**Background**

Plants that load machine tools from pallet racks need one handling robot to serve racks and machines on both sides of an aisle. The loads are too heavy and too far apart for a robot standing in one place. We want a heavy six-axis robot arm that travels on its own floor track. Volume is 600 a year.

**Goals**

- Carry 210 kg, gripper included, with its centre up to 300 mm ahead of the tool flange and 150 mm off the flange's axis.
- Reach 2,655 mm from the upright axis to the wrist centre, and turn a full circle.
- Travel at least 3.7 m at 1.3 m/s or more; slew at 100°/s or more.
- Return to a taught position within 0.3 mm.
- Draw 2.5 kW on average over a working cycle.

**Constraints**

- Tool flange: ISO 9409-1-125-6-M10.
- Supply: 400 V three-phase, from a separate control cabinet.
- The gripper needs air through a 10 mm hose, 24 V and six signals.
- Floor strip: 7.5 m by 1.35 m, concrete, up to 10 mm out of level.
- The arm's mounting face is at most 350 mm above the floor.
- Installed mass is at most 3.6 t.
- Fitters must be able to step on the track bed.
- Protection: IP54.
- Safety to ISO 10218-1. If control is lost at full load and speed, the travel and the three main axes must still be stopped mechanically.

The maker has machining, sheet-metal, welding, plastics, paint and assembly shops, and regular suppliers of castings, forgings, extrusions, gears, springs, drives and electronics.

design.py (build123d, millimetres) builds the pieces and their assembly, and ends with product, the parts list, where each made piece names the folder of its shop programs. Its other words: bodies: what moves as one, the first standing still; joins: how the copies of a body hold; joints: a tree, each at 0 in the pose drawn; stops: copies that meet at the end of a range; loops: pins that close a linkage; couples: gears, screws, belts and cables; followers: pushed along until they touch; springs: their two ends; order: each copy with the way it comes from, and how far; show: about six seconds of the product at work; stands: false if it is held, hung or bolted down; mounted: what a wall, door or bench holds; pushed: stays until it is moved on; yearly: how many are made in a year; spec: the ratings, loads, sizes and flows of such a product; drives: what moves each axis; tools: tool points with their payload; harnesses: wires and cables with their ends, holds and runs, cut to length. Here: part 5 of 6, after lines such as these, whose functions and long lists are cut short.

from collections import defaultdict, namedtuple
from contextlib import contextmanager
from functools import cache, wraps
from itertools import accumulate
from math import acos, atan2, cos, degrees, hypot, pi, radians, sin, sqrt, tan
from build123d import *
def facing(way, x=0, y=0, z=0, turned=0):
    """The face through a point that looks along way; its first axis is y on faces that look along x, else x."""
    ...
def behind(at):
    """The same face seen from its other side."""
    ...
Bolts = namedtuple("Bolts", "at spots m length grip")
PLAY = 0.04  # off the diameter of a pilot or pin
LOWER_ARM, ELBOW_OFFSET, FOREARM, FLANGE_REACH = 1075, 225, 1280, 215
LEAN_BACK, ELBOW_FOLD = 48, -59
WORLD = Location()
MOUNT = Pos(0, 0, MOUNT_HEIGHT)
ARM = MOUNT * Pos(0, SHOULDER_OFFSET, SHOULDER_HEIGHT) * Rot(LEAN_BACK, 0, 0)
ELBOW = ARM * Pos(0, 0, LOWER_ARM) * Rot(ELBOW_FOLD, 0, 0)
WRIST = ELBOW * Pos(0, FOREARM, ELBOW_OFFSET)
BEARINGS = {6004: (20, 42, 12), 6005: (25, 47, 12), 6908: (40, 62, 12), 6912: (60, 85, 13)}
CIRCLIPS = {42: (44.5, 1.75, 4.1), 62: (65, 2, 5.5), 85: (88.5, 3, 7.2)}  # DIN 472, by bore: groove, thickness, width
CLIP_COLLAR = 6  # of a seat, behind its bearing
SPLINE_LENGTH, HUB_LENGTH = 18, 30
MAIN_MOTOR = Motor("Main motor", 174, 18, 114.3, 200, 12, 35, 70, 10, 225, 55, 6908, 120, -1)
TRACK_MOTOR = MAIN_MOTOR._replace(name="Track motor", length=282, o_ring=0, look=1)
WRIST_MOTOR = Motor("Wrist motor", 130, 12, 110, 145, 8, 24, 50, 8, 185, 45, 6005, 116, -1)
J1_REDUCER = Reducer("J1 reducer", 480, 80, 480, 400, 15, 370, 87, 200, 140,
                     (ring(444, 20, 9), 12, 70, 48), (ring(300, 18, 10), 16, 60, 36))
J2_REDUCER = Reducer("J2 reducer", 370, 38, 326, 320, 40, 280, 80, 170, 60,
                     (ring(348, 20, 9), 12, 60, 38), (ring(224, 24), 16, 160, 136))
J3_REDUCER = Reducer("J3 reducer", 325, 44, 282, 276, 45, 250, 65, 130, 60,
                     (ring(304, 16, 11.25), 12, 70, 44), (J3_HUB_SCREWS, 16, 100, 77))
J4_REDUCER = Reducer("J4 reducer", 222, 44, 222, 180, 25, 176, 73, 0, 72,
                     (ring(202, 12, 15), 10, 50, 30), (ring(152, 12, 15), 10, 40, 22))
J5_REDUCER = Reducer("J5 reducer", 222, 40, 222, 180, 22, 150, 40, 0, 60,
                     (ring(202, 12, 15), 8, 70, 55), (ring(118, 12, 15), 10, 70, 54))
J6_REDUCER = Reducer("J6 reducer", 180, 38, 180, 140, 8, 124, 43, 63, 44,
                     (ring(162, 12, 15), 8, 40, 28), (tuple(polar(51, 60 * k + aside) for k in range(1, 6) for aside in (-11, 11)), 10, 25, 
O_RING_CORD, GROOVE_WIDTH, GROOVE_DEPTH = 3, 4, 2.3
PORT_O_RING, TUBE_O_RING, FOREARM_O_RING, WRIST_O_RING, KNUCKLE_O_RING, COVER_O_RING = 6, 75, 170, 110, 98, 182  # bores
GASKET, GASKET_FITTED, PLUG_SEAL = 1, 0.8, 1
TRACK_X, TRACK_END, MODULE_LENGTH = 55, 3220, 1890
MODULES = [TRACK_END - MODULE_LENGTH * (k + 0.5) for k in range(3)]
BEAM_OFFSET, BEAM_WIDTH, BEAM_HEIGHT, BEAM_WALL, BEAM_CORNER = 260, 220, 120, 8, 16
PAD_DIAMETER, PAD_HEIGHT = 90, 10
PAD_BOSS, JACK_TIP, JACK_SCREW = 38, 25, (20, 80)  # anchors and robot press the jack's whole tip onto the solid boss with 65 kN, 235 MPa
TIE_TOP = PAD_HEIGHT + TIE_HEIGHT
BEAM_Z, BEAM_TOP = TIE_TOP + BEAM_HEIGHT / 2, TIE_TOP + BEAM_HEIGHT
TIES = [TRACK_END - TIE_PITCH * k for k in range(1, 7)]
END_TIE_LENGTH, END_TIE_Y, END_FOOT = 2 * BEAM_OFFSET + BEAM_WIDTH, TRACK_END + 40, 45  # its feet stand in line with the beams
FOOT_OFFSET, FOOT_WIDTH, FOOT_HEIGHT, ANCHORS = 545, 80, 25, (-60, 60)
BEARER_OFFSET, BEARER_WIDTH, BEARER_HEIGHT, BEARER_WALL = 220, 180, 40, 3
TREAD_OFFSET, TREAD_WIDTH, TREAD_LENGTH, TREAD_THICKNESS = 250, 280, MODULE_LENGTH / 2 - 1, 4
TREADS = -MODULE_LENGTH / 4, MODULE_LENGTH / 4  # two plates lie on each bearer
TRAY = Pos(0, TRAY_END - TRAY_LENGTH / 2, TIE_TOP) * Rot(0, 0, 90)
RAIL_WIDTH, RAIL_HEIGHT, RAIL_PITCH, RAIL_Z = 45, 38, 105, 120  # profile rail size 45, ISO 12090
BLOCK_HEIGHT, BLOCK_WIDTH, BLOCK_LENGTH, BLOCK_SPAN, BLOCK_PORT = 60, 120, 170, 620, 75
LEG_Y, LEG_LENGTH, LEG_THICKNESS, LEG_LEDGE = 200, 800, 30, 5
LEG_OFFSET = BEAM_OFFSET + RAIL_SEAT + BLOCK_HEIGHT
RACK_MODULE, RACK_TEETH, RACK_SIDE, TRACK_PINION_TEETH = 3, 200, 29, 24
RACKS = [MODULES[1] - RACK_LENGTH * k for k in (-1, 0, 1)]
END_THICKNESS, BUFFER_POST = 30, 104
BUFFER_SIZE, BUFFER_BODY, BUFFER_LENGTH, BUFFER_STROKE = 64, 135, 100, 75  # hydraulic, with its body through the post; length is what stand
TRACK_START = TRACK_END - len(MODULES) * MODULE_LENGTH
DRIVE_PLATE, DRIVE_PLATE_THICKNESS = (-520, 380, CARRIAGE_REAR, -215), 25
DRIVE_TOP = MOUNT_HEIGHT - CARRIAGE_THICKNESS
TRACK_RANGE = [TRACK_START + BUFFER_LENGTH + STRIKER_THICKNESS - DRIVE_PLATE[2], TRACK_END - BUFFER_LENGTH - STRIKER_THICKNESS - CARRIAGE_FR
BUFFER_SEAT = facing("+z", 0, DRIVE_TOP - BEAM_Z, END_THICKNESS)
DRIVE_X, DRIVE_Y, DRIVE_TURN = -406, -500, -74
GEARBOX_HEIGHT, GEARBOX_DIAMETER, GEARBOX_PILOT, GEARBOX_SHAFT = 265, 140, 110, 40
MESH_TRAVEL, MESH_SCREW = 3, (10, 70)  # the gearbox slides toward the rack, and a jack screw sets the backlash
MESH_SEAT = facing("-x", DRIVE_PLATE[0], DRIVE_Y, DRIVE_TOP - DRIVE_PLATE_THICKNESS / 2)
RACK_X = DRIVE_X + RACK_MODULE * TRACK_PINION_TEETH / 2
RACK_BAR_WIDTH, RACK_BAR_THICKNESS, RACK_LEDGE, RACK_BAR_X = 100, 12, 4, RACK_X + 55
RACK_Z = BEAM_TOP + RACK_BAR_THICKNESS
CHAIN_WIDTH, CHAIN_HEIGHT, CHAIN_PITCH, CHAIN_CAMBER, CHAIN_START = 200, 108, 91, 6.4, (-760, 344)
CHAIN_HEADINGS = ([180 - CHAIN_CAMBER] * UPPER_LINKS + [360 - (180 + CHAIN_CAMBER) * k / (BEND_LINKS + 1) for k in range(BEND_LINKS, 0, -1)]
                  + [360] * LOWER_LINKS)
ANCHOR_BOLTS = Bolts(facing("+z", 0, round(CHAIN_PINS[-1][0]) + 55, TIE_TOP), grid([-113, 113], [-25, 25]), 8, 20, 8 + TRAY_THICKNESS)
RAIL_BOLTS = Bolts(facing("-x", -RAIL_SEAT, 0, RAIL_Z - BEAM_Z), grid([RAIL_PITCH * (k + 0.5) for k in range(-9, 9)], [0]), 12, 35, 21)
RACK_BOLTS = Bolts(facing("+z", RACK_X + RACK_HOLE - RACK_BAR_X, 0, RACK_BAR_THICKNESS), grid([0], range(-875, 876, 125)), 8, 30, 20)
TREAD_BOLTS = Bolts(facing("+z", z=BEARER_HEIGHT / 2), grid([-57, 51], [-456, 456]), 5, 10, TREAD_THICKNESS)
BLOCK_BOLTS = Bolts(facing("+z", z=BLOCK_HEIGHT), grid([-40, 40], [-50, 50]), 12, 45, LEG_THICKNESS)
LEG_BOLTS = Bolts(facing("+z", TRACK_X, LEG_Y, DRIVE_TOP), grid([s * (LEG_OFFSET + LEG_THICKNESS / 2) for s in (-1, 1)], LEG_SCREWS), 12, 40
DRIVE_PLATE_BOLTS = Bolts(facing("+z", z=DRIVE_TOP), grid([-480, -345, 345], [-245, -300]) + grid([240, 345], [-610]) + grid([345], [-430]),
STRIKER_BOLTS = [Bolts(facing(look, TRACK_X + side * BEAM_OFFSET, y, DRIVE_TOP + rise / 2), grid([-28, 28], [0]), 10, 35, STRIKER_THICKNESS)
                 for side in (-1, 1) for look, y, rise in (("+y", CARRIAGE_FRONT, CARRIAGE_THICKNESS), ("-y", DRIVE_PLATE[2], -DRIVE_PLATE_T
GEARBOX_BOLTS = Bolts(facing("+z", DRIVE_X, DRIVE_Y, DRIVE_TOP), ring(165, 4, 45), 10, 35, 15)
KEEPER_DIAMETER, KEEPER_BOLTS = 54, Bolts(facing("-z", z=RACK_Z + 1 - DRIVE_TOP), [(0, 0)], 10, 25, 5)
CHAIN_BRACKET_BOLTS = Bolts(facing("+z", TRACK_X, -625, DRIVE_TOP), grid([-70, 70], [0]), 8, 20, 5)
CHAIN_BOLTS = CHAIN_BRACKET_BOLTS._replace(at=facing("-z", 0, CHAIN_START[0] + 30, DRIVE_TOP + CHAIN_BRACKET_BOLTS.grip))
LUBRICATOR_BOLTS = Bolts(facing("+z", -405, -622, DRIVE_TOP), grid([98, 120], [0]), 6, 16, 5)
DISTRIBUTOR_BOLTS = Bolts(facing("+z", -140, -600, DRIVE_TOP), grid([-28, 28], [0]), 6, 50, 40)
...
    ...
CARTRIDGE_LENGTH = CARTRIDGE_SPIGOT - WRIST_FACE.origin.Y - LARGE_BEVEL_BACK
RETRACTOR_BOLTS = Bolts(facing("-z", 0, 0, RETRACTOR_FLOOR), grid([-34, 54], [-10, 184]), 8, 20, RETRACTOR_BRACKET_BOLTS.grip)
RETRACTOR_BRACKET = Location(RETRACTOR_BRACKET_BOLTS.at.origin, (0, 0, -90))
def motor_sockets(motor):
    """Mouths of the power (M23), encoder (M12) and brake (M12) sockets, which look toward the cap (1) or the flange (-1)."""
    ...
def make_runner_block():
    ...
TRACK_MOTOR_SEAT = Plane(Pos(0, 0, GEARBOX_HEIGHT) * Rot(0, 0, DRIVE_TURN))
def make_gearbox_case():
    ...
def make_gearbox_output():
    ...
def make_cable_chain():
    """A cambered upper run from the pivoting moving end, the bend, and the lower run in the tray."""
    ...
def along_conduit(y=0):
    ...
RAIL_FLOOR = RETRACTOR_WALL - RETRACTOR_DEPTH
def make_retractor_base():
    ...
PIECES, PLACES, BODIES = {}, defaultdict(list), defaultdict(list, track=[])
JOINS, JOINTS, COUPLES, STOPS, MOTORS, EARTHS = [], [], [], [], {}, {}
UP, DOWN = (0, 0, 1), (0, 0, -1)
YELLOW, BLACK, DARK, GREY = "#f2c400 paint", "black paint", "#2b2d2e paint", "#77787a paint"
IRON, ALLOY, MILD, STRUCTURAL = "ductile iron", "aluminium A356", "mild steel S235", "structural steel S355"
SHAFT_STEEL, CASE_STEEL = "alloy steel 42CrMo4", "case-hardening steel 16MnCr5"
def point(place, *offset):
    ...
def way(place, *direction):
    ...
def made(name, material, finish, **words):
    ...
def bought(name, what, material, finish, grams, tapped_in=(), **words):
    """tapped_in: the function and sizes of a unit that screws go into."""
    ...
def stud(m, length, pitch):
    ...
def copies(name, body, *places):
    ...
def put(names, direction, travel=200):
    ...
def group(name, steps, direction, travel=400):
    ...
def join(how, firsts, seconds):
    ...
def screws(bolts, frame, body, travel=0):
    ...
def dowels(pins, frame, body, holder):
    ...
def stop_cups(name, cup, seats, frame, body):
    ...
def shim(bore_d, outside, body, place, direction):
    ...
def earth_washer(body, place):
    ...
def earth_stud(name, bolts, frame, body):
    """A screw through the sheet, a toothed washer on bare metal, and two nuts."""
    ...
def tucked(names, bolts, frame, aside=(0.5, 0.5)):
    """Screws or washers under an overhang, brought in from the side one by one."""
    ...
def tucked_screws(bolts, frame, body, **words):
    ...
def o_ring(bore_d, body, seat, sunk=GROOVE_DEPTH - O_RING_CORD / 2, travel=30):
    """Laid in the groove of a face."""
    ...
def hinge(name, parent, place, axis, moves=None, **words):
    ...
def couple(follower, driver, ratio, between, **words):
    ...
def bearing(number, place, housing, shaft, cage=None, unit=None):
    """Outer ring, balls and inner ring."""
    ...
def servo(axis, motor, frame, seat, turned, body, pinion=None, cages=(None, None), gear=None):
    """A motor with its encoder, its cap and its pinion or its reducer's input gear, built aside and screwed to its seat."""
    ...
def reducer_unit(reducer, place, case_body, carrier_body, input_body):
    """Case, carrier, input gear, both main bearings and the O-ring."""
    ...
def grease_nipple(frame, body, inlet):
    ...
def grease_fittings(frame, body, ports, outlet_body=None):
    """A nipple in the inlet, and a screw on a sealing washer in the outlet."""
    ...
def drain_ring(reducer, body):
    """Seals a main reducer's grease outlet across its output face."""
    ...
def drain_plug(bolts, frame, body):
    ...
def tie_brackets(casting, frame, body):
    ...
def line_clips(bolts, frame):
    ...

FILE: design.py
def track_steps():
    centre = Pos(TRACK_X, 0, 0)
    sides = [centre * Pos(0, y, 0) * Rot(0, 0, turned) for turned in (0, 180) for y in MODULES]
    beam_places = [side * Pos(-BEAM_OFFSET, 0, BEAM_Z) for side in sides]
    bearer_places = [side * Pos(-BEARER_OFFSET, 0, BEAM_TOP + BEARER_HEIGHT / 2) for side in sides]
    feet = [centre * Pos(s * FOOT_OFFSET, y, 0) for s in (-1, 1) for y in TIES]
    feet += [centre * Pos(s * BEAM_OFFSET, END_TIE_Y + END_FOOT, 0) * Rot(0, 0, 90) for s in (-1, 1)]
    ends = [Plane((TRACK_X + s * BEAM_OFFSET, y + out * END_THICKNESS, BEAM_Z), x_dir=(out, 0, 0), z_dir=(0, -out, 0)).location
            for s in (-1, 1) for y, out in ((TRACK_END, 1), (TRACK_START, -1))]
    bar_places = [Pos(RACK_BAR_X, y, BEAM_TOP) for y in RACKS]
    bars = copies(made("Rack bar", MILD, BLACK), "track", *bar_places)
    ties = copies(made("Cross tie", STRUCTURAL, BLACK), "track", *[centre * Pos(0, y, PAD_HEIGHT) for y in TIES])
    end_tie = copies(made("End tie", STRUCTURAL, BLACK), "track", centre * Pos(0, END_TIE_Y, PAD_HEIGHT))
    jack_thread = [{"male": False, "d": 20, "pitch": PITCH[20], "from": [0, 0, 0], "to": [0, 0, FOOT_HEIGHT]}]
    blocks = copies(made("Foot block", MILD, BLACK, threads=jack_thread), "track", *[foot * Pos(0, 0, TIE_TOP) for foot in feet])
    beams = copies(made("Track beam", STRUCTURAL, BLACK), "track", *beam_places)
    ledges = copies(made("Rail bar", STRUCTURAL, BLACK), "track", *[place * RAIL_BOLTS.at.location for place in beam_places])
    bearers = copies(made("Tread bearer", MILD, BLACK), "track", *bearer_places)
    plates = copies(made("End plate", STRUCTURAL, BLACK), "track", *ends)
    tray = copies(made("Chain tray", MILD, BLACK), "track", centre * TRAY)
    join("weld", blocks, ties * 2 + end_tie * 2)  # the bed is MAG welded, and stress relieved before its seats are milled
    join("weld", beams[:2] + beams[3:5], beams[1:3] + beams[4:])  # full butt welds make each beam one length
    join("weld", beams[::3], end_tie)
    join("weld", ledges, beams)
    JOINS.extend([beam, tie, "weld"] for beam, y in zip(beams, MODULES * 2) for tie, at in zip(ties, TIES) if abs(at - y) <= MODULE_LENGTH / 2)
    join("weld", bearers + bars, beams * 2)
    join("weld", plates, [beams[k] for k in (0, 2, 3, 5)])
    join("weld", plates[::2], end_tie)
    join("weld", ties, tray)
    PIECES.update({"Levelling screw": {"bought": "ISO4017 M{}x{}".format(*JACK_SCREW)}, "Lock nut": {"bought": "ISO4032 M20"}})
    steps = [{"put": ties + end_tie}, put(blocks, UP), put(tray, UP), *[put([name], UP, 300) for name in beams + ledges + bearers + bars], put(plates, UP, 300)]
    for k, foot in enumerate(feet):
        jack = copies("Levelling screw", "track", foot * Pos(0, 0, JACK_TIP + JACK_SCREW[1]))
        pad = copies(made("Levelling pad", "steel C45", "zinc steel"), "track", foot)
        join("rests", jack, pad)
        steps += [*group(f"jack {k + 1}", [{"put": jack}, put(copies("Lock nut", "track", foot * Pos(0, 0, TIE_TOP + FOOT_HEIGHT)), DOWN, 100)], UP, 120), put(pad, DOWN, 30)]
    anchor = bought("Floor anchor", "bonded anchor rod M16 x 225, class 8.8, with washer and nut", "steel", "zinc steel", 195)
    steps.append(put(copies(anchor, "track", *[foot * Pos(0, aside, TIE_TOP + FOOT_HEIGHT) for foot in feet for aside in ANCHORS]), UP, 120))
    guide = "profile rail 45 with long flanged runner blocks, 94 kN"
    rails = copies(bought("Rail", guide, "bearing steel", "ground steel", 19600), "track", *PLACES["Rail bar"])
    runner = bought("Runner block", guide, "bearing steel", "ground steel", 3700, (make_runner_block,))
    for k in (1, 0, 2, 4, 3, 5):  # each leg is run onto the middle rail before the outer rails are laid
        steps += [{"put": [rails[k]], "path": [[60 if k > 2 else -60, 0, 0], [0, 0, 200]]}, screws(RAIL_BOLTS, beam_places[k], "track")]
        if k % 3 == 1:
            side = -1 if k < 3 else 1
            runners = [Pos(0, LEG_Y + s * BLOCK_SPAN / 2 - MODULES[1], 0) * PLACES["Rail"][k] * Rot(0, 0, 180 * (s == side)) for s in (-1, 1)]
            leg = Plane((TRACK_X + side * LEG_OFFSET, LEG_Y, RAIL_Z), x_dir=(0, side, 0), z_dir=(side, 0, 0))
            bench = [{"put": copies(made("Carriage leg", MILD, BLACK), "carriage", leg.location)},
                     *[o_ring(PORT_O_RING, "carriage", place * facing("-z", BLOCK_PORT, 0, BLOCK_HEIGHT).location, -GROOVE_DEPTH / 2) for place in runners],
                     put(copies(runner, "carriage", *runners), -leg.z_dir),
                     *[screws(BLOCK_BOLTS, place, "carriage") for place in runners], *line_clips(LEG_CLIP_BOLTS, leg.location)]
            steps += [{"group": f"leg {k // 3 + 1}", "steps": bench}, {"put": [f"@leg {k // 3 + 1}"], "path": [[0, 1670, 0], [24 * side, 0, 0], [0, 0, 300]]}]
    rack = bought("Rack", "hardened rack, module 3, 29 x 29, 200 teeth, ends cut in mid gap for butting", "steel C45", "ground steel", 10870)
    for y, bar in zip(RACKS, bar_places):  # a short mating rack is clamped over each joint while the screws are tightened
        steps += [put(copies(rack, "track", Pos(RACK_X, y, RACK_Z)), UP), screws(RACK_BOLTS, bar, "track", 90)]
    steps += earth_stud("bed", BED_EARTH, centre, "track")
    for side, bearer in zip(sides, bearer_places):
        tread = copies(made("Tread plate", "aluminium 5052-H32", "aluminium"), "track", *[side * Pos(-TREAD_OFFSET, y, BEAM_TOP + BEARER_HEIGHT) for y in TREADS])
        steps += [put(tread, UP), *[screws(TREAD_BOLTS, bearer * Pos(0, y, 0), "track") for y in TREADS]]
    buffer = bought("Buffer", "hydraulic safety buffer M64 x 2 with collar, 2.5 kJ in 75 mm at 40 kN", "steel", "blackened steel", 3300, threads=stud(BUFFER_SIZE, BUFFER_BODY, 2))
    nut = bought("Buffer nut", "lock nut M64 x 2", "steel", "blackened steel", 155,
                 threads=[{"male": False, "d": BUFFER_SIZE, "pitch": 2, "from": [0, 0, 0], "to": [0, 0, BUFFER_NUT.height]}])
    for seat in (end * BUFFER_SEAT.location for end in ends):
        steps += [put(copies(buffer, "track", seat), way(seat), 150), put(copies(nut, "track", seat * Pos(0, 0, -END_THICKNESS - BUFFER_NUT.height)), way(seat, *DOWN), 150)]
    return steps


def chain_steps():
    """The chain is slid in along the tray. Its moving end is screwed to the deck, and its anchor to the tray near the middle of the travel."""
    what, centre = f"energy chain 80 x 172, pitch {CHAIN_PITCH}, radius 200, {len(CHAIN_HEADINGS)} links, with end brackets", Pos(TRACK_X, 0, 0)
    chain = (copies(bought("Cable chain", what, "PA6-GF30", "black plastic", 13000, (make_cable_chain,)), "carriage", centre)
             + copies(bought("Chain anchor", what, "PA6-GF30", "black plastic", 550), "track", centre))
    bracket = copies(made("Chain bracket", MILD, BLACK), "carriage", CHAIN_BRACKET_BOLTS.at.location)
    PIECES["Tray nut"] = {"bought": f"ISO4032 M{TRAY_NUT.m}"}
    nuts = copies("Tray nut", "track", *[centre * place for place in on(ANCHOR_BOLTS.at.offset(-TRAY_NUT.height), ANCHOR_BOLTS.spots)])
    bench = [{"put": chain}, put(bracket, (0, 1, 0)), screws(CHAIN_BOLTS, centre, "carriage")]
    return [{"group": "chain", "steps": bench}, {"put": ["@chain"], "path": [[0, TRACK_START, 0], [0, 0, 500]]}, screws(CHAIN_BRACKET_BOLTS, WORLD, "carriage"),
            screws(ANCHOR_BOLTS, centre, "track"), put(nuts, DOWN, 20)]


def carriage_steps():
    drive = GEARBOX_BOLTS.at.location
    deck = [{"put": copies(made("Carriage plate", MILD, GREY), "carriage", Pos(0, 0, DRIVE_TOP))},
            put(copies(made("Drive plate", MILD, GREY), "carriage", Pos(0, 0, DRIVE_TOP - DRIVE_PLATE_THICKNESS)), DOWN), screws(DRIVE_PLATE_BOLTS, WORLD, "carriage")]
    brush = bought("Rack brush", "lubricating brush 8 mm, stud M6", "brass and bristle", "brass", 15, threads=stud(6, 6, PITCH[6]))
    deck.append(put(copies(brush, "carriage", facing("-z", *RACK_NOZZLE, DRIVE_TOP - DRIVE_PLATE_THICKNESS).location), DOWN, 30))
    steps = [*group("deck", deck, UP), screws(LEG_BOLTS, WORLD, "carriage"), *line_clips(DECK_CLIP_BOLTS, WORLD),
             dowels(BASE_DOWELS, MOUNT, "carriage", "Carriage plate-1")]
    for bolts in STRIKER_BOLTS:
        steps += [put(copies(made("Striker", MILD, BLACK), "carriage", bolts.at.location), bolts.at.z_dir, 40), screws(bolts, WORLD, "carriage")]
    what = "planetary gearbox 140, ratio 10, 450 N m, with slotted flange"
    phase = Rot(0, 0, degrees((MODULES[1] - DRIVE_Y) / (RACK_MODULE * TRACK_PINION_TEETH / 2)))
    case = copies(bought("Gearbox case", what, "steel", "aluminium", 12000, (make_gearbox_case,)), "carriage", drive)
    output = copies(bought("Gearbox output", what, "steel", "ground steel", 6000, (make_gearbox_output,)), "track pinion", drive * phase)
    hub = copies(bought("Gearbox input", what, "steel", "ground steel", 2000), "track rotor", drive * Rot(0, 0, DRIVE_TURN))
    pinion = copies(made("Track pinion", CASE_STEEL, "steel"), "track pinion", Pos(DRIVE_X, DRIVE_Y, RACK_Z + 1) * phase)
    keeper = copies(made("Pinion keeper", MILD, "zinc steel"), "track pinion", drive * KEEPER_BOLTS.at.location)
    bench = [{"put": case + output + hub}, put(pinion, DOWN, 60), put(keeper, DOWN, 30), screws(KEEPER_BOLTS, drive, "track pinion")]
    PIECES.update({"Mesh screw": {"bought": "ISO4017 M{}x{}".format(*MESH_SCREW)}, "Mesh nut": {"bought": f"ISO4032 M{MESH_NUT.m}"}})
    proud = MESH_SCREW[1] - (DRIVE_X - (GEARBOX_PILOT - PLAY) / 2 - DRIVE_PLATE[0])
    jack = [{"put": copies("Mesh screw", "carriage", MESH_SEAT.offset(proud).location)}, put(copies("Mesh nut", "carriage", MESH_SEAT.location), (1, 0, 0), 80)]
    steps += [*group("gearbox", bench, UP), *group("mesh screw", jack, (-1, 0, 0), 80), *tucked_screws(GEARBOX_BOLTS, WORLD, "carriage"),
              *servo("track", TRACK_MOTOR, drive, TRACK_MOTOR_SEAT, 0, "carriage")]
    join("press", pinion, output)
    JOINTS.append({"name": "track", "type": "slide", "on": "track", "moves": "carriage", "at": [TRACK_X - LEG_OFFSET + 40, LEG_Y, RAIL_Z], "axis": [0, 1, 0], "range": TRACK_RANGE})
    hinge("track pinion", "carriage", drive, UP)
    hinge("track rotor", "carriage", drive * TRACK_MOTOR_SEAT.location, UP)
    couple("track pinion", "track", -degrees(2 / (RACK_MODULE * TRACK_PINION_TEETH)), pinion + ["Rack-2"])
    couple("track rotor", "track pinion", 10, hub + output, unit=True)
    for name, bolts in ((bought("Lubricator", "automatic lubricator, 125 cm3 of fluid grease, with bracket", "plastic and steel", "zinc steel", 600), LUBRICATOR_BOLTS),
                        (bought("Grease distributor", "progressive grease distributor, 8 ports, 2 of them plugged", "steel", "zinc steel", 900), DISTRIBUTOR_BOLTS)):
        steps += [put(copies(name, "carriage", bolts.at.location), UP, 60), screws(bolts, WORLD, "carriage")]
    return steps

def base_steps():
    """The turret is built upside down on the bench, and the base is bolted to it from within."""
    turret = copies(made("Turret", IRON, YELLOW), "turret", MOUNT)
    seal = copies(bought("Tube seal", "rotary shaft seal 80 x 100 x 10, type A, nbr", "rubber", "black rubber", 55), "turret", MOUNT * facing("-z", z=TURRET_TOP).location)
    unit = reducer_unit(J1_REDUCER, MOUNT * J1_FACE.location, "turret", "carriage", "J1 wheel")
    wheel = copies(made("J1 wheel", CASE_STEEL, "steel"), "J1 wheel", MOUNT * J1_WHEEL_BOLTS.at.location)
    tube = copies(made("Cable tube", "steel C45", "steel"), "carriage", MOUNT * Pos(0, 0, BASE_TOP - 6 - TUBE_FLANGE[1]))
    join("press", seal, turret)
    bench = [{"put": turret}, put(seal, UP, 40),
             *group("J1 reducer", [{"put": unit}, put(wheel, UP), screws(J1_WHEEL_BOLTS, MOUNT, "J1 wheel")], DOWN), screws(case_bolts(J1_REDUCER, J1_FACE), MOUNT, "turret", 130),
             *group("cable tube", [{"put": tube}, o_ring(TUBE_O_RING, "carriage", PLACES["Cable tube"][0], -TUBE_GROOVE, TUBE_LENGTH)], DOWN, 250),
             drain_ring(J1_REDUCER, "carriage"), put(copies(made("Base", IRON, DARK), "carriage", MOUNT), DOWN), screws(output_bolts(J1_REDUCER, facing("-z", z=BASE_TOP)), MOUNT, "carriage", 320),
             *drain_plug(J1_DRAIN, MOUNT, "carriage"), *tie_brackets("turret", MOUNT, "turret")]
    liners = copies(made("Tube liner", "PA12", "black plastic"), "carriage", *[PLACES["Cable tube"][0] * end.location for end in (facing("-z"), facing("+z", z=TUBE_LENGTH))])
    join("snap", liners, tube)
    pivot, right = MOUNT * LEVER_SEAT.location, (1, 0, 0)
    lever = copies(made("Stop lever", STRUCTURAL, BLACK), "J1 stop", pivot * Pos(0, 0, 0.5) * Rot(0, 0, -LEVER_SWING))
    boot = copies(bought("Tube boot", "cable boot for a 95 mm rim and a 36 mm bundle, nitrile", "rubber NBR", "black rubber", 35), "carriage", PLACES["Tube liner"][1])
    join("snap", boot, liners[1:])
    bench += [put(liners[:1], DOWN, 120), *group("boot", [{"put": liners[1:]}, put(boot, UP, 40)], UP, 120),
              *sheet_part("Harness post", MOUNT, "carriage", POST_BOLTS["base"], STRUCTURAL), *sheet_part("Harness post", MOUNT, "turret", POST_BOLTS["turret"], STRUCTURAL),
              put(copies(made("Floor gasket", "rubber NBR", "black rubber"), "carriage", MOUNT * FLOOR_BOLTS.at.location), DOWN),
              put(copies(made("Floor cover", MILD, DARK), "carriage", MOUNT * FLOOR_BOLTS.at.offset(GASKET_FITTED).location), DOWN), screws(FLOOR_BOLTS, MOUNT, "carriage"),
              *stop_cups("J2 stop cup", J2_CUP, J2_STOPS, MOUNT, "turret"), put(lever, right, 80),
              put(copies(made("Lever bush", SHAFT_STEEL, "blackened steel"), "carriage", MOUNT * LEVER_BOLTS.at.location), right, 100), screws(LEVER_BOLTS, MOUNT, "carriage")]
    hinge("J1", "carriage", MOUNT * J1_FACE.location, UP, "turret", range=list(J1_RANGE))
    hinge("J1 stop", "carriage", pivot * Pos(0, 0, LEVER_THICKNESS / 2), right, range=[0, 2 * LEVER_SWING])
    STOPS.extend({"joint": "J1 stop", "at": at, "between": [*lever, "Base-1"]} for at in (0, 2 * LEVER_SWING))
    hinge("J1 wheel", "turret", MOUNT * J1_FACE.location, UP)
    hinge("J1 rotor", "turret", MOUNT * J1_SEAT.location, UP)
    couple("J1 wheel", "J1", 37.3, [unit[2], unit[1]], unit=True)
    couple("J1 rotor", "J1 wheel", -J1_WHEEL_TEETH / J1_PINION_TEETH, ["J1 pinion-1", *wheel])
    return [*group("base and turret", bench, UP, 900), *tucked_screws(BASE_BOLTS, MOUNT, "carriage", aside=(0.5, 0)),
            *servo("J1", MAIN_MOTOR, MOUNT, J1_SEAT, -90, "turret", bought("J1 pinion", "input pinion for the hollow reducer, module 2.5, 22 teeth, bore 35", "steel", "ground steel", 1400)),
            *[grease_nipple(MOUNT, "turret", at) for at, _ in GREASE_PORTS["turret"]]]


def shoulder_steps():
    left = (-1, 0, 0)
    unit = reducer_unit(J2_REDUCER, MOUNT * J2_FACE.location, "turret", "lower arm", "J2 rotor")
    PLACES["J2 reducer carrier"][0] = ARM * SHOULDER_HUB.offset(-J2_REDUCER.height).location
    clip = bought("Channel clip", f"lined P-clip for a {CHANNEL_CLIP} mm bundle, DIN 3016", "steel", "zinc steel", 18)
    arm = [{"put": copies(made("Lower arm", IRON, YELLOW), "lower arm", ARM)},
           put(copies(clip, "lower arm", ARM * on(CHANNEL_CLIP_BOLTS.at, CHANNEL_CLIP_BOLTS.spots)[0]), left, 70), screws(CHANNEL_CLIP_BOLTS, ARM, "lower arm", 70),
           earth_washer("lower arm", ARM * on(ARM_EARTH.at, ARM_EARTH.spots)[0]), screws(ARM_EARTH, ARM, "lower arm", 70)]
    EARTHS["arm"] = arm[-1]["put"][0]
    steps = [put(unit[:2] + unit[3:], left, 600), screws(case_bolts(J2_REDUCER, J2_FACE), MOUNT, "turret"),
             *servo("J2", MAIN_MOTOR, MOUNT, J2_SEAT, -90, "turret", gear=unit[2:3]),
             drain_ring(J2_REDUCER, "lower arm"), *group("lower arm", arm, left, 20), screws(output_bolts(J2_REDUCER, SHOULDER_HUB), ARM, "lower arm"),
             *drain_plug(HUB_PLUGS[J2_REDUCER], ARM, "lower arm")]
    PLACES["J2 reducer input gear"][0] *= Rot(0, 0, 90)
    hinge("J2", "turret", MOUNT * J2_FACE.location, left, "lower arm", range=[LEAN_BACK + end for end in J2_RANGE])
    hinge("J2 rotor", "turret", MOUNT * J2_SEAT.location, left)
    couple("J2 rotor", "J2", 210, [unit[2], unit[1]], unit=True)
    return steps


def balancer_steps():
    at = lambda z: BALANCER * Pos(0, 0, z)
    front, rear, reach = way(BALANCER), way(BALANCER, *DOWN), ROD_REAR + ROD_LENGTH + EYE_REACH
    bush = bought("Plain bush", "wrapped composite bush 40 x 44 x 25", "steel and PTFE", "bronze", 48)
    case = copies(made("Balancer case", IRON, YELLOW), "balancer", BALANCER)
    head = copies(made("Balancer head", "steel C45", YELLOW), "balancer", at(DRUM_FRONT - HEAD_SPIGOT))
    guide = copies(bush, "balancer", at(DRUM_FRONT - HEAD_SPIGOT + GUIDE_SEAT))
    eyes = copies(bush, "balancer", *[BALANCER * facing(side).offset(EAR_GAP - 1 - BUSH_LENGTH).location for side in ("-x", "+x")])
    join("press", guide + eyes, head + case * 2)
    rod = [{"put": copies(made("Balancer rod", SHAFT_STEEL, "chrome"), "rod", at(ROD_REAR))},
           put(copies(made("Spring plate", "steel C45", "blackened steel"), "rod", at(ROD_REAR - SPRING_PLATE[1])), rear),
           screws(Bolts(facing("-z", z=ROD_REAR), [(0, 0)], 20, 60, SPRING_PLATE[1]), BALANCER, "rod")]
    eye = bought("Rod end", "heavy rod end, maintenance-free with a PTFE fabric liner, bore 40, male M24, 100 kN", "steel and PTFE", "blackened steel", 1700,
                 threads=[{"male": True, "d": 24, "pitch": 3, "from": [0, 0, -EYE_REACH], "to": [0, 0, -EYE_REACH - 40]}])
    springs = [copies(made(name, "spring steel", "blackened steel"), "balancer", at(ROD_REAR + k * SPRING_STEP))[0]
               for k, name in enumerate(("Outer spring", "Inner spring", "Core spring"))]
    steps = [{"put": case}, put(eyes[:1], (-1, 0, 0), 60), put(eyes[1:], (1, 0, 0), 60), *group("rod", rod, front, 600), put(springs, front, 600),
             *group("head", [{"put": head}, put(guide, front, 60)], front, 200), screws(HEAD_BOLTS, BALANCER, "balancer"), put(copies(eye, "rod", at(reach)), front, 80),
             put(copies(made("Balancer lid", MILD, YELLOW), "balancer", BALANCER * LID_BOLTS.at.location), rear), screws(LID_BOLTS, BALANCER, "balancer")]
    # The head is closed under a press, the rod end is set with thread locker, and the heel is pinned with the lower arm upright
    order = group("balancer", steps, rear, 900)
    for frame, body, name, seat in ((MOUNT, "turret", "Trunnion pin", EAR_FACES[0]), (MOUNT, "turret", "Trunnion pin", EAR_FACES[1]), (ARM, "lower arm", "Heel pin", HEEL_FACE)):
        pin = copies(made(name, SHAFT_STEEL, "blackened steel"), body, frame * seat.offset(-HEEL_PIN if seat is HEEL_FACE else -TRUNNION_PIN).location)
        order += [put(pin, seat.z_dir, 160), screws(pin_bolts(seat), frame, body)]
    hinge("balancer", "turret", BALANCER, (1, 0, 0))
    JOINTS.append({"name": "rod", "type": "slide", "on": "balancer", "moves": "rod", "at": point(at(DRUM_FRONT)), "axis": front})
    return order


def elbow_steps():
    left, right = (-1, 0, 0), (1, 0, 0)
    unit = reducer_unit(J3_REDUCER, ELBOW * J3_FACE.location, "forearm", "lower arm", "J3 rotor")
    PLACES["J3 reducer carrier"][0] = ARM * ELBOW_HUB.offset(-J3_REDUCER.height).location
    PLACES["J3 reducer input gear"][0] *= Rot(0, 0, 90)
    bench = [{"put": copies(made("Elbow housing", ALLOY, YELLOW), "forearm", ELBOW)}, put(unit[:2] + unit[3:], left, 300), screws(case_bolts(J3_REDUCER, J3_FACE), ELBOW, "forearm"),
             *servo("J3", MAIN_MOTOR, ELBOW, J3_SEAT, -90, "forearm", gear=unit[2:3]),
             *grease_fittings(ELBOW, "forearm", [at for at, _ in GREASE_PORTS["elbow"][:2]]), grease_nipple(ELBOW, "forearm", GREASE_PORTS["elbow"][2][0]),
             *tie_brackets("elbow", ELBOW, "forearm"), *stop_cups("J3 stop cup", J3_CUP, J3_STOPS, ELBOW, "forearm"), drain_ring(J3_REDUCER, "lower arm")]
    clip = ELBOW * LEAD_CLIP_BOLTS.at.location
    bench += [put(copies(bought("Lead clip", "lined P-clip for a 12 mm bundle, DIN 3016", "steel", "zinc steel", 9), "forearm", clip), way(clip), 30), screws(LEAD_CLIP_BOLTS, ELBOW, "forearm")]
    # J3 moves at any angle of J2, but all of its range is free only with the lower arm about 38 degrees forward;
    # elsewhere the controller stops it short of base, turret and balancer
    hinge("J3", "lower arm", ELBOW * J3_FACE.location, right, "forearm", range=[end - ELBOW_FOLD for end in J3_RANGE], after={"J2": LEAN_BACK + 38})
    hinge("J3 rotor", "forearm", ELBOW * J3_SEAT.location, right)
    couple("J3 rotor", "J3", -201, [unit[2], unit[1]], unit=True)
    return [*group("elbow", bench, right), screws(output_bolts(J3_REDUCER, ELBOW_HUB), ARM, "lower arm"), *drain_plug(HUB_PLUGS[J3_REDUCER], ARM, "lower arm")]


def along_forearm(y):
    return ELBOW * facing("+y", 0, y, ELBOW_OFFSET).location


AHEAD, ASTERN = way(ELBOW, 0, 1, 0), way(ELBOW, 0, -1, 0)
PAID_OUT = {"retractor": RETRACTOR_STROKE}


def forearm_steps():
    """The three shafts are nested on the bench: each bearing is seated and clipped before its shaft and wheel are pressed on. The set slides into the forearm from behind."""
    forearm = copies(made("Forearm", ALLOY, YELLOW), "forearm", ELBOW)
    holder = copies(made("Bearing ring", "steel C45", "steel"), "forearm", along_forearm(GEARCASE_FRONT - RING_SEATS[0] - RING_HUB))
    unit = reducer_unit(J4_REDUCER, ELBOW * FOREARM_END.location, "forearm", "wrist", "J4 shaft")
    nest, seat, seat_body = [], holder, "forearm"
    for axis, number in SHAFT_BEARINGS.items():
        body, start, size = f"{axis} shaft", shaft_start(axis), BEARINGS[number][1]
        shaft = copies(made(f"{axis} drive shaft", SHAFT_STEEL, "steel"), body, along_forearm(start))
        wheel = copies(made(f"{axis} wheel", CASE_STEEL, "steel"), body, along_forearm(WHEEL_Y[axis] - CLIP_COLLAR * (axis != "J6")))
        rings = bearing(number, along_forearm(start + HUB_LENGTH), seat_body, body)
        groove, thickness, width = CIRCLIPS[size]
        circlip = bought(f"Circlip {size}", f"bore circlip DIN 472 {size} x {thickness}, groove {groove} x {thickness + 0.15:g}", "spring steel", "blackened steel", round(size * thickness * width / 54), flexible=True)
        clip = copies(circlip, seat_body, along_forearm(start + HUB_LENGTH - thickness))
        seated = [{"put": seat}, put(rings, ASTERN, 40), put(clip, ASTERN, 30)]
        if axis == "J4":
            nest += [*seated, put(shaft, AHEAD, 100)]
        else:
            sleeve = copies(made(f"{axis} spline sleeve", SHAFT_STEEL, "steel"), body, along_forearm(SHAFT_ENDS[axis] - HUB_LENGTH))
            join("press", sleeve, shaft)
            nest += [*group(f"{axis} bearing", seated, ASTERN, 80), *group(f"{axis} drive", [{"put": shaft}, put(sleeve, AHEAD, 80)], AHEAD, 1100)]
        join("press", [rings[0], rings[2], *wheel], seat + shaft * 2)
        seat, seat_body = wheel, body
    floor = FOREARM_END.origin.Y - SEAL_PLATE_SEAT
    wall = copies(made("Seal plate", "aluminium 6061-T6", "aluminium"), "forearm", along_forearm(floor))
    seal = copies(bought("J4 seal", "rotary shaft seal {} x {} x {}, type A, nbr".format(*J4_SEAL), "rubber", "black rubber", 60), "forearm", along_forearm(floor + SEAL_PLATE - J4_SEAL[2]))
    join("press", wall + seal, forearm + wall)
    steps = [{"put": forearm}, *group("J4 seal", [{"put": wall}, put(seal, AHEAD, 30)], AHEAD, 100), put(unit, AHEAD), screws(case_bolts(J4_REDUCER, FOREARM_END), ELBOW, "forearm", 110),
             *group("drive shafts", [*nest, put(seat, ASTERN, 80)], ASTERN, 1100), screws(RING_BOLTS, ELBOW, "forearm", 160),
             *grease_fittings(ELBOW, "forearm", [at for at, _ in GREASE_PORTS["forearm"]])]
    PIECES["Washer M12"] = {"bought": "ISO7089 M12", "finish": "blackened steel"}
    washers = copies("Washer M12", "forearm", *[ELBOW * place for place in on(FOREARM_BOLTS.at.offset(FOREARM_BOLTS.grip - FOREARM_WASHER[2]), FOREARM_BOLTS.spots)])
    order = [o_ring(FOREARM_O_RING, "forearm", along_forearm(GEARCASE_FRONT)), dowels(FOREARM_DOWEL, ELBOW, "forearm", "Elbow housing-1"),
             *group("forearm", steps, AHEAD), *tucked(washers, FOREARM_BOLTS, ELBOW), *tucked_screws(FOREARM_BOLTS, ELBOW, "forearm")]
    for axis, turned, cages in (("J6", 0, ("J6 front cage", "J6 rear cage")), ("J5", 0, ("J5 cage", None)), ("J4", -90, (None, None))):
        order += servo(axis, WRIST_MOTOR, ELBOW, WRIST_SEATS[axis], turned, "forearm", made(f"{axis} pinion", CASE_STEEL, "steel"), cages)
    hinge("J4", "forearm", ELBOW * FOREARM_END.location, AHEAD, "wrist", range=[-360, 360], after=PAID_OUT)
    hinge("J4 shaft", "forearm", along_forearm(GEARCASE_FRONT - RING_SEATS[0]), AHEAD)
    couple("J4 shaft", "J4", 100, [unit[2], unit[1]], unit=True)
    return order


def wrist_steps():
    left, right = (-1, 0, 0), (1, 0, 0)
    large = bought("Large mitre gear", "ground mitre gear, module 2.5, 30 teeth, splined bore", "steel", "ground steel", 720)
    small = bought("Small mitre gear", "ground mitre gear, module 2.5, 20 teeth, splined bore", "steel", "ground steel", 190)
    across = lambda x: WRIST * facing("+x", x).location
    housing = copies(made("Wrist housing", IRON, YELLOW), "wrist", WRIST)
    yoke = copies(made("Wrist yoke", IRON, YELLOW), "hand", WRIST)
    seal = copies(bought("Cross shaft seal", "rotary shaft seal 20 x 35 x 7, type A, nbr", "rubber", "black rubber", 9), "hand", across(YOKE_PIN_END - 12.5))
    pin = copies(made("Yoke pin", SHAFT_STEEL, "steel"), "hand", across(SIDE_FLOOR))
    what = "cylindrical roller bearing NJ 1010, {} x {} x {}".format(*YOKE_BEARING)
    support = [copies(bought(f"Bearing NJ1010 {part}", what, "bearing steel", "ground steel", grams), body, across(YOKE_PIN_END - YOKE_BEARING[2] + shift))[0]
               for part, body, grams, shift in (("outer ring", "wrist", 134, BEARING_FLOAT), ("rollers", "wrist", 62, BEARING_FLOAT), ("inner ring", "hand", 88, 0))]
    lip = copies(bought("Yoke seal", "rotary shaft seal {} x {} x {}, type A, nbr".format(*YOKE_SEAL), "rubber", "black rubber", 35), "wrist", across(KNUCKLE_LEFT))
    join("press", [*lip, support[0], *pin, *seal, support[2]], housing * 2 + yoke + pin * 2)  # a sleeve through the open knuckle backs the inner ring
    knuckle, mitres, spurs = facing("+x", KNUCKLE_RIGHT), [], []
    steps = [{"put": housing}, put(support, left, 40), put(lip, left, 30), o_ring(WRIST_O_RING, "wrist", WRIST * WRIST_FACE.location),
             o_ring(KNUCKLE_O_RING, "wrist", WRIST * knuckle.location), put(yoke, AHEAD, 300), *group("yoke pin", [{"put": pin}, put(seal, right, 30)], left, 120)]
    for body, y, turned, entry, seat in (("J6 cross shaft", 0, 0, right, pin), ("J6 lay shaft", LAY_Y, 90, AHEAD, yoke)):
        at = lambda x: WRIST * facing("-x", x, y).location * Rot(0, 0, turned)
        mitre = copies(small, body, at(0) * Rot(0, 0, 45))
        shaft = copies(made("Cross shaft", SHAFT_STEEL, "steel"), body, at(HUB_LENGTH - SMALL_BEVEL_BACK))
        spur = copies(made("Side gear", CASE_STEEL, "steel"), body, at(SIDE_FLOOR))
        inner, outer = (bearing(6004, at(x), "hand", body) for x in SIDE_BEARINGS)
        join("press", [inner[0], outer[0], inner[2], outer[2], *mitre, *spur], seat * 2 + shaft * 4)
        retainer = copies(made("Bearing retainer", MILD, "steel"), "hand", WRIST * RETAINER_BOLTS[y].at.location)
        steps += [put(mitre, entry), shim(30, 42, "hand", at(SIDE_SEAT), left), *group(body, [{"put": shaft}, put(inner, right, 100), put(outer, left, 100)], left, 200),
                  shim(30, 42, "hand", at(SIDE_FLOOR + SHIM), left), put(retainer, left, 60), screws(RETAINER_BOLTS[y], WRIST, "hand", 60), put(spur, left, 60)]
        mitres, spurs = mitres + mitre, spurs + spur
    toward_elbow, rear = WRIST * facing("-y").location, FOREARM + WRIST_FACE.origin.Y - CARTRIDGE_SPIGOT
    cartridge = copies(made("Bearing cartridge", "steel C45", "steel"), "wrist", along_forearm(rear))
    shafts = [copies(made(f"{axis} wrist shaft", SHAFT_STEEL, "steel"), f"{axis} shaft", along_forearm(SHAFT_ENDS[axis] + 2))[0] for axis in ("J5", "J6")]
    first, second = (bearing(6908, along_forearm(y), "wrist", "J5 shaft") for y in (rear, rear + CARTRIDGE_LENGTH - BEARINGS[6908][2]))
    pinions = copies(large, "J5 shaft", toward_elbow) + copies(small, "J6 shaft", toward_elbow)
    nose = bearing(6004, toward_elbow * Pos(0, 0, SMALL_BEVEL_BACK + SHIM), "J5 shaft", "J6 shaft", "J6 shaft cage")
    needles = copies(bought("Needle bearing", "drawn cup needle bearing HK2012, 20 x 26 x 12", "bearing steel", "ground steel", 14), "J5 shaft", along_forearm(NEEDLE_Y))
    join("press", [first[0], second[0], first[2], second[2], *needles, *pinions, nose[0], nose[2]], cartridge * 2 + shafts[:1] * 3 + shafts + [pinions[0], shafts[1]])
    join("press", cartridge, housing)
    spacers = copies(made("Cartridge spacer", MILD, "steel"), "wrist", *[along_forearm(rear + CARTRIDGE_SPIGOT + y) for y in (CARTRIDGE_SEAT - CARTRIDGE_SPACER, 0)])
    bench = [{"put": cartridge}, put(first, ASTERN, 40), put(second, AHEAD, 40), put(shafts[:1], ASTERN, 250), put(needles, ASTERN, 80), put(pinions[:1], AHEAD, 80),
             put(nose, AHEAD, 60), put(shafts[1:], ASTERN, 350), shim(20, 28, "J6 shaft", toward_elbow * Pos(0, 0, SMALL_BEVEL_BACK), AHEAD), put(pinions[1:], AHEAD, 60)]
    steps += [put(spacers[:1], ASTERN, 60), *group("cartridge", bench, ASTERN), put(spacers[1:], ASTERN)]
    tilt = reducer_unit(J5_REDUCER, WRIST * J5_FACE.location, "hand", "wrist", "J5 input")
    roll = reducer_unit(J6_REDUCER, WRIST * J6_FACE.location, "hand", "flange", "J6 input")
    wheels = copies(large, "J5 input", WRIST * facing("+x").location * Rot(0, 0, 30)) + copies(small, "J6 input", WRIST * facing("+y", 0, LAY_Y).location)
    join("press", wheels, [tilt[2], roll[2]])
    cover, output = J5_FACE.offset(J5_REDUCER.flange), J6_FACE.offset(J6_REDUCER.height)
    lid = [{"put": copies(made("J5 cover", "aluminium 6061-T6", YELLOW), "hand", WRIST * cover.location)}, o_ring(COVER_O_RING, "hand", WRIST * behind(cover).location)]
    steps += [*group("J5 reducer", [{"put": tilt}, shim(40, 50, "J5 input", across(LARGE_BEVEL_BACK), left), put(wheels[:1], left, 100)], right),
              screws(output_bolts(J5_REDUCER, knuckle), WRIST, "wrist", 110),
              *group("J5 cover", lid, right, 200), screws(case_bolts(J5_REDUCER, J5_FACE), WRIST, "hand"),
              *group("J6 reducer", [{"put": roll}, shim(20, 28, "J6 input", along_forearm(FOREARM + LAY_Y + SMALL_BEVEL_BACK), ASTERN), put(wheels[1:], ASTERN, 60)], AHEAD),
              screws(case_bolts(J6_REDUCER, J6_FACE), WRIST, "hand"),
              dowels(FLANGE_DOWEL, WRIST * output.location, "flange", roll[1]),
              put(copies(made("Tool flange", SHAFT_STEEL, "blackened steel"), "flange", WRIST * output.location), AHEAD), screws(output_bolts(J6_REDUCER, output), WRIST, "flange"),
              put(copies(made("Side gasket", "rubber", "black rubber"), "hand", WRIST * SIDE_BOLTS.at.location), left),
              put(copies(made("Side cover", MILD, YELLOW), "hand", WRIST * SIDE_BOLTS.at.offset(GASKET_FITTED).location), left), screws(SIDE_BOLTS, WRIST, "hand"),
              *grease_fittings(WRIST, "hand", [cover.offset(J5_COVER), GREASE_PORTS["knuckle"][0][0]], "wrist"),
              *grease_fittings(WRIST, "hand", [Plane(place) for place in on(SIDE_BOLTS.at.offset(SIDE_BOLTS.grip), SIDE_PORTS)]),
              *grease_fittings(WRIST, "hand", [GREASE_PORTS["yoke"][0][0], output.offset(J6_PLUG_SEAT)], "flange")]
    hinge("J5", "wrist", WRIST * J5_FACE.location, right, "hand", range=[-125, 125], after=PAID_OUT)
    hinge("J6", "hand", WRIST * J6_FACE.location, AHEAD, "flange", range=[-360, 360])
    for name, parent, place, axis, driver, ratio, between in (
            ("J5 input", "wrist", WRIST * J5_FACE.location, right, "J5", -100, [tilt[2], tilt[0]]),
            ("J5 shaft", "wrist", along_forearm(rear), AHEAD, "J5 input", 1, [pinions[0], wheels[0]]),
            ("J6 input", "hand", WRIST * J6_FACE.location, AHEAD, "J6", 67, [roll[2], roll[1]]),
            ("J6 lay shaft", "hand", WRIST * Pos(SIDE_FLOOR, LAY_Y, 0), right, "J6 input", 1, [mitres[1], wheels[1]]),
            ("J6 cross shaft", "hand", WRIST * Pos(SIDE_FLOOR, 0, 0), right, "J6 lay shaft", -1, spurs),
            ("J6 shaft cage", "wrist", along_forearm(FOREARM - 55), AHEAD, "J5", -1, [pinions[1], mitres[0]]),
            ("J6 shaft", "J6 shaft cage", along_forearm(FOREARM - 55), AHEAD, "J6 cross shaft", -1, [pinions[1], mitres[0]])):
        hinge(name, parent, place, axis)
        couple(name, driver, ratio, between, **({"unit": True} if name.endswith("input") else {}))
    # The wrist's axes are coupled: a shaft or motor also turns with each axis that its drive passes.
    for axis, shares in (("J4", [("rotor", "J4 shaft")]), ("J5", [("cage", "J4"), ("rotor", "J5 shaft")]),
                         ("J6", [("front cage", "J4"), ("rear cage", "J6 shaft cage"), ("rotor", "J6 shaft")])):
        parent = "forearm"
        for name, driver in shares:
            hinge(f"{axis} {name}", parent, MOTORS[axis]["place"], AHEAD)
            couple(f"{axis} {name}", driver, -DRIVE_WHEEL_TEETH / DRIVE_PINION_TEETH, [f"{axis} pinion-1", f"{axis} wheel-1"])
            parent = f"{axis} {name}"
    return [*group("wrist", steps, AHEAD), *tucked_screws(output_bolts(J4_REDUCER, behind(WRIST_FACE)), WRIST, "wrist", aside=(2, 2))]


def sheet_part(name, frame, body, bolts, steel=MILD):
    place = frame * bolts.at.location
    return [put(copies(made(name, steel, YELLOW), body, place), way(place), 120), screws(bolts, frame, body)]


def retractor_steps():
    """The open retractor gets a spring that suits this arm and goes on with its bracket, and the outlet onto the wrist. Once the conduit is threaded and clamped, the lid is clipped on."""
    what = f"hose retractor for {HOSE_DIAMETER} mm conduit, slide with {RETRACTOR_STROKE} mm of stroke"

    def part(name, material, finish, grams, *places, body="forearm", **words):
        return copies(bought(f"Retractor {name}", what, material, finish, grams, **words), body, *[RETRACTOR * place for place in places or [WORLD]])

    rail, slider = part("rail", "aluminium", "aluminium", 300), part("slider", "acetal (POM)", "grey plastic", 190, Pos(0, SLIDER_Y, 0), body="hose slider")
    unit = part("base", "PA6", "black plastic", 1600, tapped_in=(make_retractor_base,)) + part("trumpet", "PA6", "black plastic", 500) + rail + slider
    spring = copies(made("Retractor spring", "spring steel", "blackened steel"), "forearm", RETRACTOR * along_conduit(RETURN_SEATS[0]).location)
    clips = part("clip", "PA6", "#c8201c plastic", 6, *[Pos(x, y) * Rot(0, 0, turned) for x, y, turned in RETRACTOR_CLIPS])
    cover = PLACES["J5 cover"][0]
    outlet = bought("Hose outlet", "end box for 35 mm conduit, with swivel gland, M12 socket and air coupling", "PA6", "black plastic", 220)
    bracket = copies(made("Retractor bracket", STRUCTURAL, BLACK), "forearm", ELBOW * RETRACTOR_BRACKET)
    JOINTS.append({"name": "retractor", "type": "slide", "on": "forearm", "moves": "hose slider", "at": point(RETRACTOR, 0, SLIDER_Y + SLIDER_LENGTH / 2, RAIL_FLOOR + 6),
                   "axis": AHEAD, "range": [0, RETRACTOR_STROKE]})
    STOPS.extend({"joint": "retractor", "at": at, "between": slider + rail} for at in (0, RETRACTOR_STROKE))
    bench = [{"put": unit}, put(spring, way(ELBOW), 100), put(bracket, way(ELBOW, *DOWN)), screws(RETRACTOR_BOLTS, ELBOW, "forearm")]
    return [*group("retractor", bench, way(ELBOW)), screws(RETRACTOR_BRACKET_BOLTS, ELBOW, "forearm", 160),
            put(copies(outlet, "hand", cover * WRIST_CLAMP_BOLTS.at.location), way(cover)), screws(WRIST_CLAMP_BOLTS, cover, "hand"),
            put(part("lid", "PA6", "black plastic", 1200), way(ELBOW)), *[put([clip], way(place, 1, 0, 0), 20) for clip, place in zip(clips, PLACES["Retractor clip"])]]


def dress_steps():
    """The harness's brackets and the hose retractor; once the harness is laid, its clamps and cover."""
    steps = (sheet_part("Turret bracket", MOUNT, "turret", TURRET_BRACKET_BOLTS, STRUCTURAL)
             + sheet_part("Elbow bracket", ELBOW, "forearm", ELBOW_BRACKET_BOLTS, STRUCTURAL) + retractor_steps())
    for bolts in CLAMP_BOLTS:
        steps += sheet_part("Cable clamp", ARM, "lower arm", bolts)
    return steps + sheet_part("Cable cover", ARM, "lower arm", COVER_BOLTS)

def panel_steps():
    panel, out = MOUNT * PANEL_FACE.location, (0, -1, 0)
    power = "heavy-duty connector size 24 B, six modules: poles 1 to 12 of 40 A, 13 to 36 of 16 A, and earth, 500 V, coding pin left, housing and hood with locking levers"
    signal = "heavy-duty connector size 16 B, 72 poles 10 A 250 V, coding pin right, housing and hood with locking levers"
    sockets = [panel * Pos(*spot) for spot in SOCKETS]
    housings, hoods = [], []
    for (socket, hood, what), place in zip((("Panel socket", "Cable hood", power), ("Signal socket", "Signal hood", signal)), sockets):
        housings += copies(bought(socket, what, "aluminium", "grey paint", 260), "carriage", place)
        hoods += copies(bought(hood, what, "aluminium", "grey paint", 380), "carriage", place * Pos(0, 0, SOCKET_HEIGHT))
    PIECES["Union nut"] = {"bought": "ISO4035 M20x1.5"}
    fitted = [{"put": copies(made("Connector panel", MILD, DARK), "carriage", MOUNT * PANEL.offset(GASKET_FITTED).location)}, put(housings, out), screws(SOCKET_BOLTS, MOUNT, "carriage"),
              put(copies(bought("Battery box", "panel battery box with 4 x 1.5 V D cells, 6 V, and 0.5 A fuse", "ABS", "black plastic", 720), "carriage", panel * Pos(*BATTERY_AT)), out),
              screws(BATTERY_BOLTS, MOUNT, "carriage"),
              put(copies(bought("Air inlet", "push-in bulkhead union M20 x 1.5 for 10 mm hose, 10 bar", "brass", "nickel", 70,
                                threads=[{"male": True, "d": 20, "pitch": 1.5, "from": [0, 0, 0], "to": [0, 0, -24]}]), "carriage", panel * Pos(*AIR_INLET)), out, 60),
              put(copies("Union nut", "carriage", panel * Pos(*AIR_INLET, -PANEL_THICKNESS - UNION_NUT.height)), (0, 1, 0), 60),
              *earth_stud("base", Bolts(behind(Plane(PANEL_FACE.location * Pos(*EARTH_STUD))), [(0, 0)], 6, 20, PANEL_THICKNESS), MOUNT, "carriage")]
    gasket = copies(made("Panel gasket", "rubber NBR", "black rubber"), "carriage", MOUNT * PANEL.location)
    return [put(gasket, out, 20), {"group": "panel", "steps": fitted}, {"put": ["@panel"], "path": [[0, -75, 0], [0, 0, 220], [0, -500, 0]]},
            screws(PANEL_BOLTS, MOUNT, "carriage"), put(hoods, out, 40)]


ORDER = (track_steps() + carriage_steps() + chain_steps() + base_steps() + shoulder_steps() + balancer_steps() + elbow_steps() + forearm_steps() + wrist_steps()
         + dress_steps() + panel_steps())


# ---------------------------------------------------------------- wiring
#
# The controller stands in a cabinet of its own, with the servo amplifiers, the brake outputs and the stop circuit, which
# cuts the amplifiers and drops the brakes. Its cables come through the chain to the base's two connectors and the track motor.
#   400 V three-phase, one amplifier a motor: 18 A for J1 to J3 (6 mm2), 7.5 A for J4 to J6 (1.5 mm2), 26 A for the track (6 mm2)
#   90 V DC, one output a brake: 0.4 A (2 x 0.5)
#   5 V, from the serial encoder inputs: 0.1 A a board, with its RS-485 pair (screened; 6 x 0.14 in the arm, 6 x 0.25 in the chain)
#   6 V, from the fused battery box in the base, a pair to each of the arm's encoders: keeps their turn counts while the controller
#     is off; the track's encoder has its battery in the cabinet
#   24 V DC, from the controller's fused tool outputs: 1 A (2 x 0.5), with two valve outputs and four sensor inputs for the gripper (6 x 0.14, screened)
#   Earth: 6 mm2 each to the studs on the base and on the track's bed and to the lower arm, and a core to each motor's frame,
#     which earths turret and elbow through its bare seat
# All signals beside the motor cores are screened, and the screens lie on the shells of their plugs.
# Power connector: poles 1 to 12 (40 A) feed J1 to J3, 13 to 24 (16 A) J4 to J6, and 25 to 36 the brakes; 37 is its frame's earth contact.

BRAKE_POLES, EARTH_POLE = 24, 37
THIN_SIGNALS, CHAIN_SIGNALS, SUPPLY_PAIR = ("6x0.14 screened robot cable", 5), ("6x0.25 screened robot cable", 6.1), ("2x0.5 robot cable", 5)
ENCODER_CORES = [("+5V", "red"), ("GND", "black"), ("A", "white"), ("B", "blue"), ("+6V", "orange"), ("GND", "grey")]
TOOL_CORES = [("+24V", "brown"), ("0V", "blue"), ("OPEN", "white"), ("CLOSE", "green"), ("OPENED", "yellow"), ("LOCKED", "grey"), ("PALLET", "pink"), ("AIR", "red")]
PLUGS = {"power": "M23 6", "encoder": "M12 8", "brake": "M12 4"}
POWER_CORES = [("U", 1, "brown"), ("V", 2, "black"), ("W", 6, "grey"), ("PE", 3, "green-yellow")]  # 3 is the leading earth contact of a six-pole M23 insert
POWER_CONTACTS = {"mm2": 6, "amps": 30}  # of the motors' 630 V power plugs
WINDINGS = {MAIN_MOTOR: (6, 18), WRIST_MOTOR: (1.5, 7.5), TRACK_MOTOR: (6, 26)}  # mm2 and amps of their cores
SLEEVE, SLEEVE_RADIUS = "grey sleeve", 15


def route(frame, *spots):
    return [point(frame, *spot) for spot in spots]


def passing(frame, at, along, **words):
    return {**words, "at": point(frame, *at), "along": way(frame, *Vector(along).normalized())}


def leaving(copy, by, frame, at, out=UP, row=(0, 1, 0), **words):
    return {"on": copy, "by": by, "at": point(frame, *at), "out": way(frame, *out), "row": way(frame, *row), **words}


def tied(number, radius):
    return passing(PLACES["Tie bracket"][number - 1], (TIE_TONGUE - 15, 0, TIE_RISE + radius), (1, 0, 0), tie=f"Tie bracket-{number}")


def posted(number):
    return passing(PLACES["Harness post"][number - 1], (POST_REACH + J1_BUNDLE / 2, 0, POST_TIE), UP, tie=f"Harness post-{number}")


def motor_ends(*axes):
    return {f"{axis} {kind}": leaving(unit["case"], plug, unit["place"], mouth, (0, 0, unit["motor"].look), keyed="by coding and length", **(POWER_CONTACTS if kind == "power" else {}))
            for axis in axes for unit in [MOTORS[axis]] for (kind, plug), mouth in zip(PLUGS.items(), motor_sockets(unit["motor"]))}


def power_cores(axis, number):
    amps = WINDINGS[MOTORS[axis]["motor"]][1]
    return [[net if net == "PE" else f"{axis} {net}", str(4 * number + k), str(pin), colour, amps * (net != "PE")] for k, (net, pin, colour) in enumerate(POWER_CORES, 1)]


def power_wires(axis, number):
    """In the arm, the motors are fed by loose fine-stranded cores, which bear a twist of 700 degrees a metre."""
    size = WINDINGS[MOTORS[axis]["motor"]][0]
    return [[net, f"power.{source}", f"{axis} power.{pin}", f"{size} mm2 flex 600 V {colour}", amps] for net, source, pin, colour, amps in power_cores(axis, number)]


def motor_cables(axis, number, power, signal, screened=THIN_SIGNALS, jackets=("", "")):
    signals = [(net if len(net) > 1 else f"{axis} {net}", colour, 0.1) for net, colour in ENCODER_CORES]
    brake = [(f"{axis} BRAKE{pole}", colour, 0.4) for pole, colour in (("+", "red"), ("-", "blue"))]
    kinds = (("encoder", *screened, signal, 6 * (number + (signal == power)), signals), ("brake", *SUPPLY_PAIR, power, BRAKE_POLES + 2 * number, brake))
    return [{"kind": jacket + kind, "d": d, "from": source, "to": f"{axis} {plug}",
             "cores": [[net, str(first + k), str(k), colour, load] for k, (net, colour, load) in enumerate(cores, 1)]}
            for jacket, (plug, kind, d, source, first, cores) in zip(jackets, kinds)]


def tool_cables(source, end, first=0):
    cores = [[net, str(first + k), str(k), colour, 1 if k < 3 else 0.1] for k, (net, colour) in enumerate(TOOL_CORES, 1)]
    return [{"kind": kind, "d": d, "from": source, "to": end, "cores": own} for (kind, d), own in ((SUPPLY_PAIR, cores[:2]), (THIN_SIGNALS, cores[2:]))]


def encoder_leads(axis):
    unit = MOTORS[axis]
    return {"name": f"{axis} encoder leads", "after": unit["board"],
            "ends": {"board": {"board": unit["board"], "ref": "J1"}, "socket": leaving(unit["case"], "lead", unit["place"], (33, 0, unit["motor"].length), pitch=2)},
            "runs": [["board", 50, point(unit["place"], 26, 0, unit["motor"].length + 30), "socket"]],
            "wires": [[net, f"board.{k + 1}", f"socket.{k + 1}", f"AWG26 {colour}", 0.1] for k, (net, colour) in enumerate(ENCODER_CORES)]}
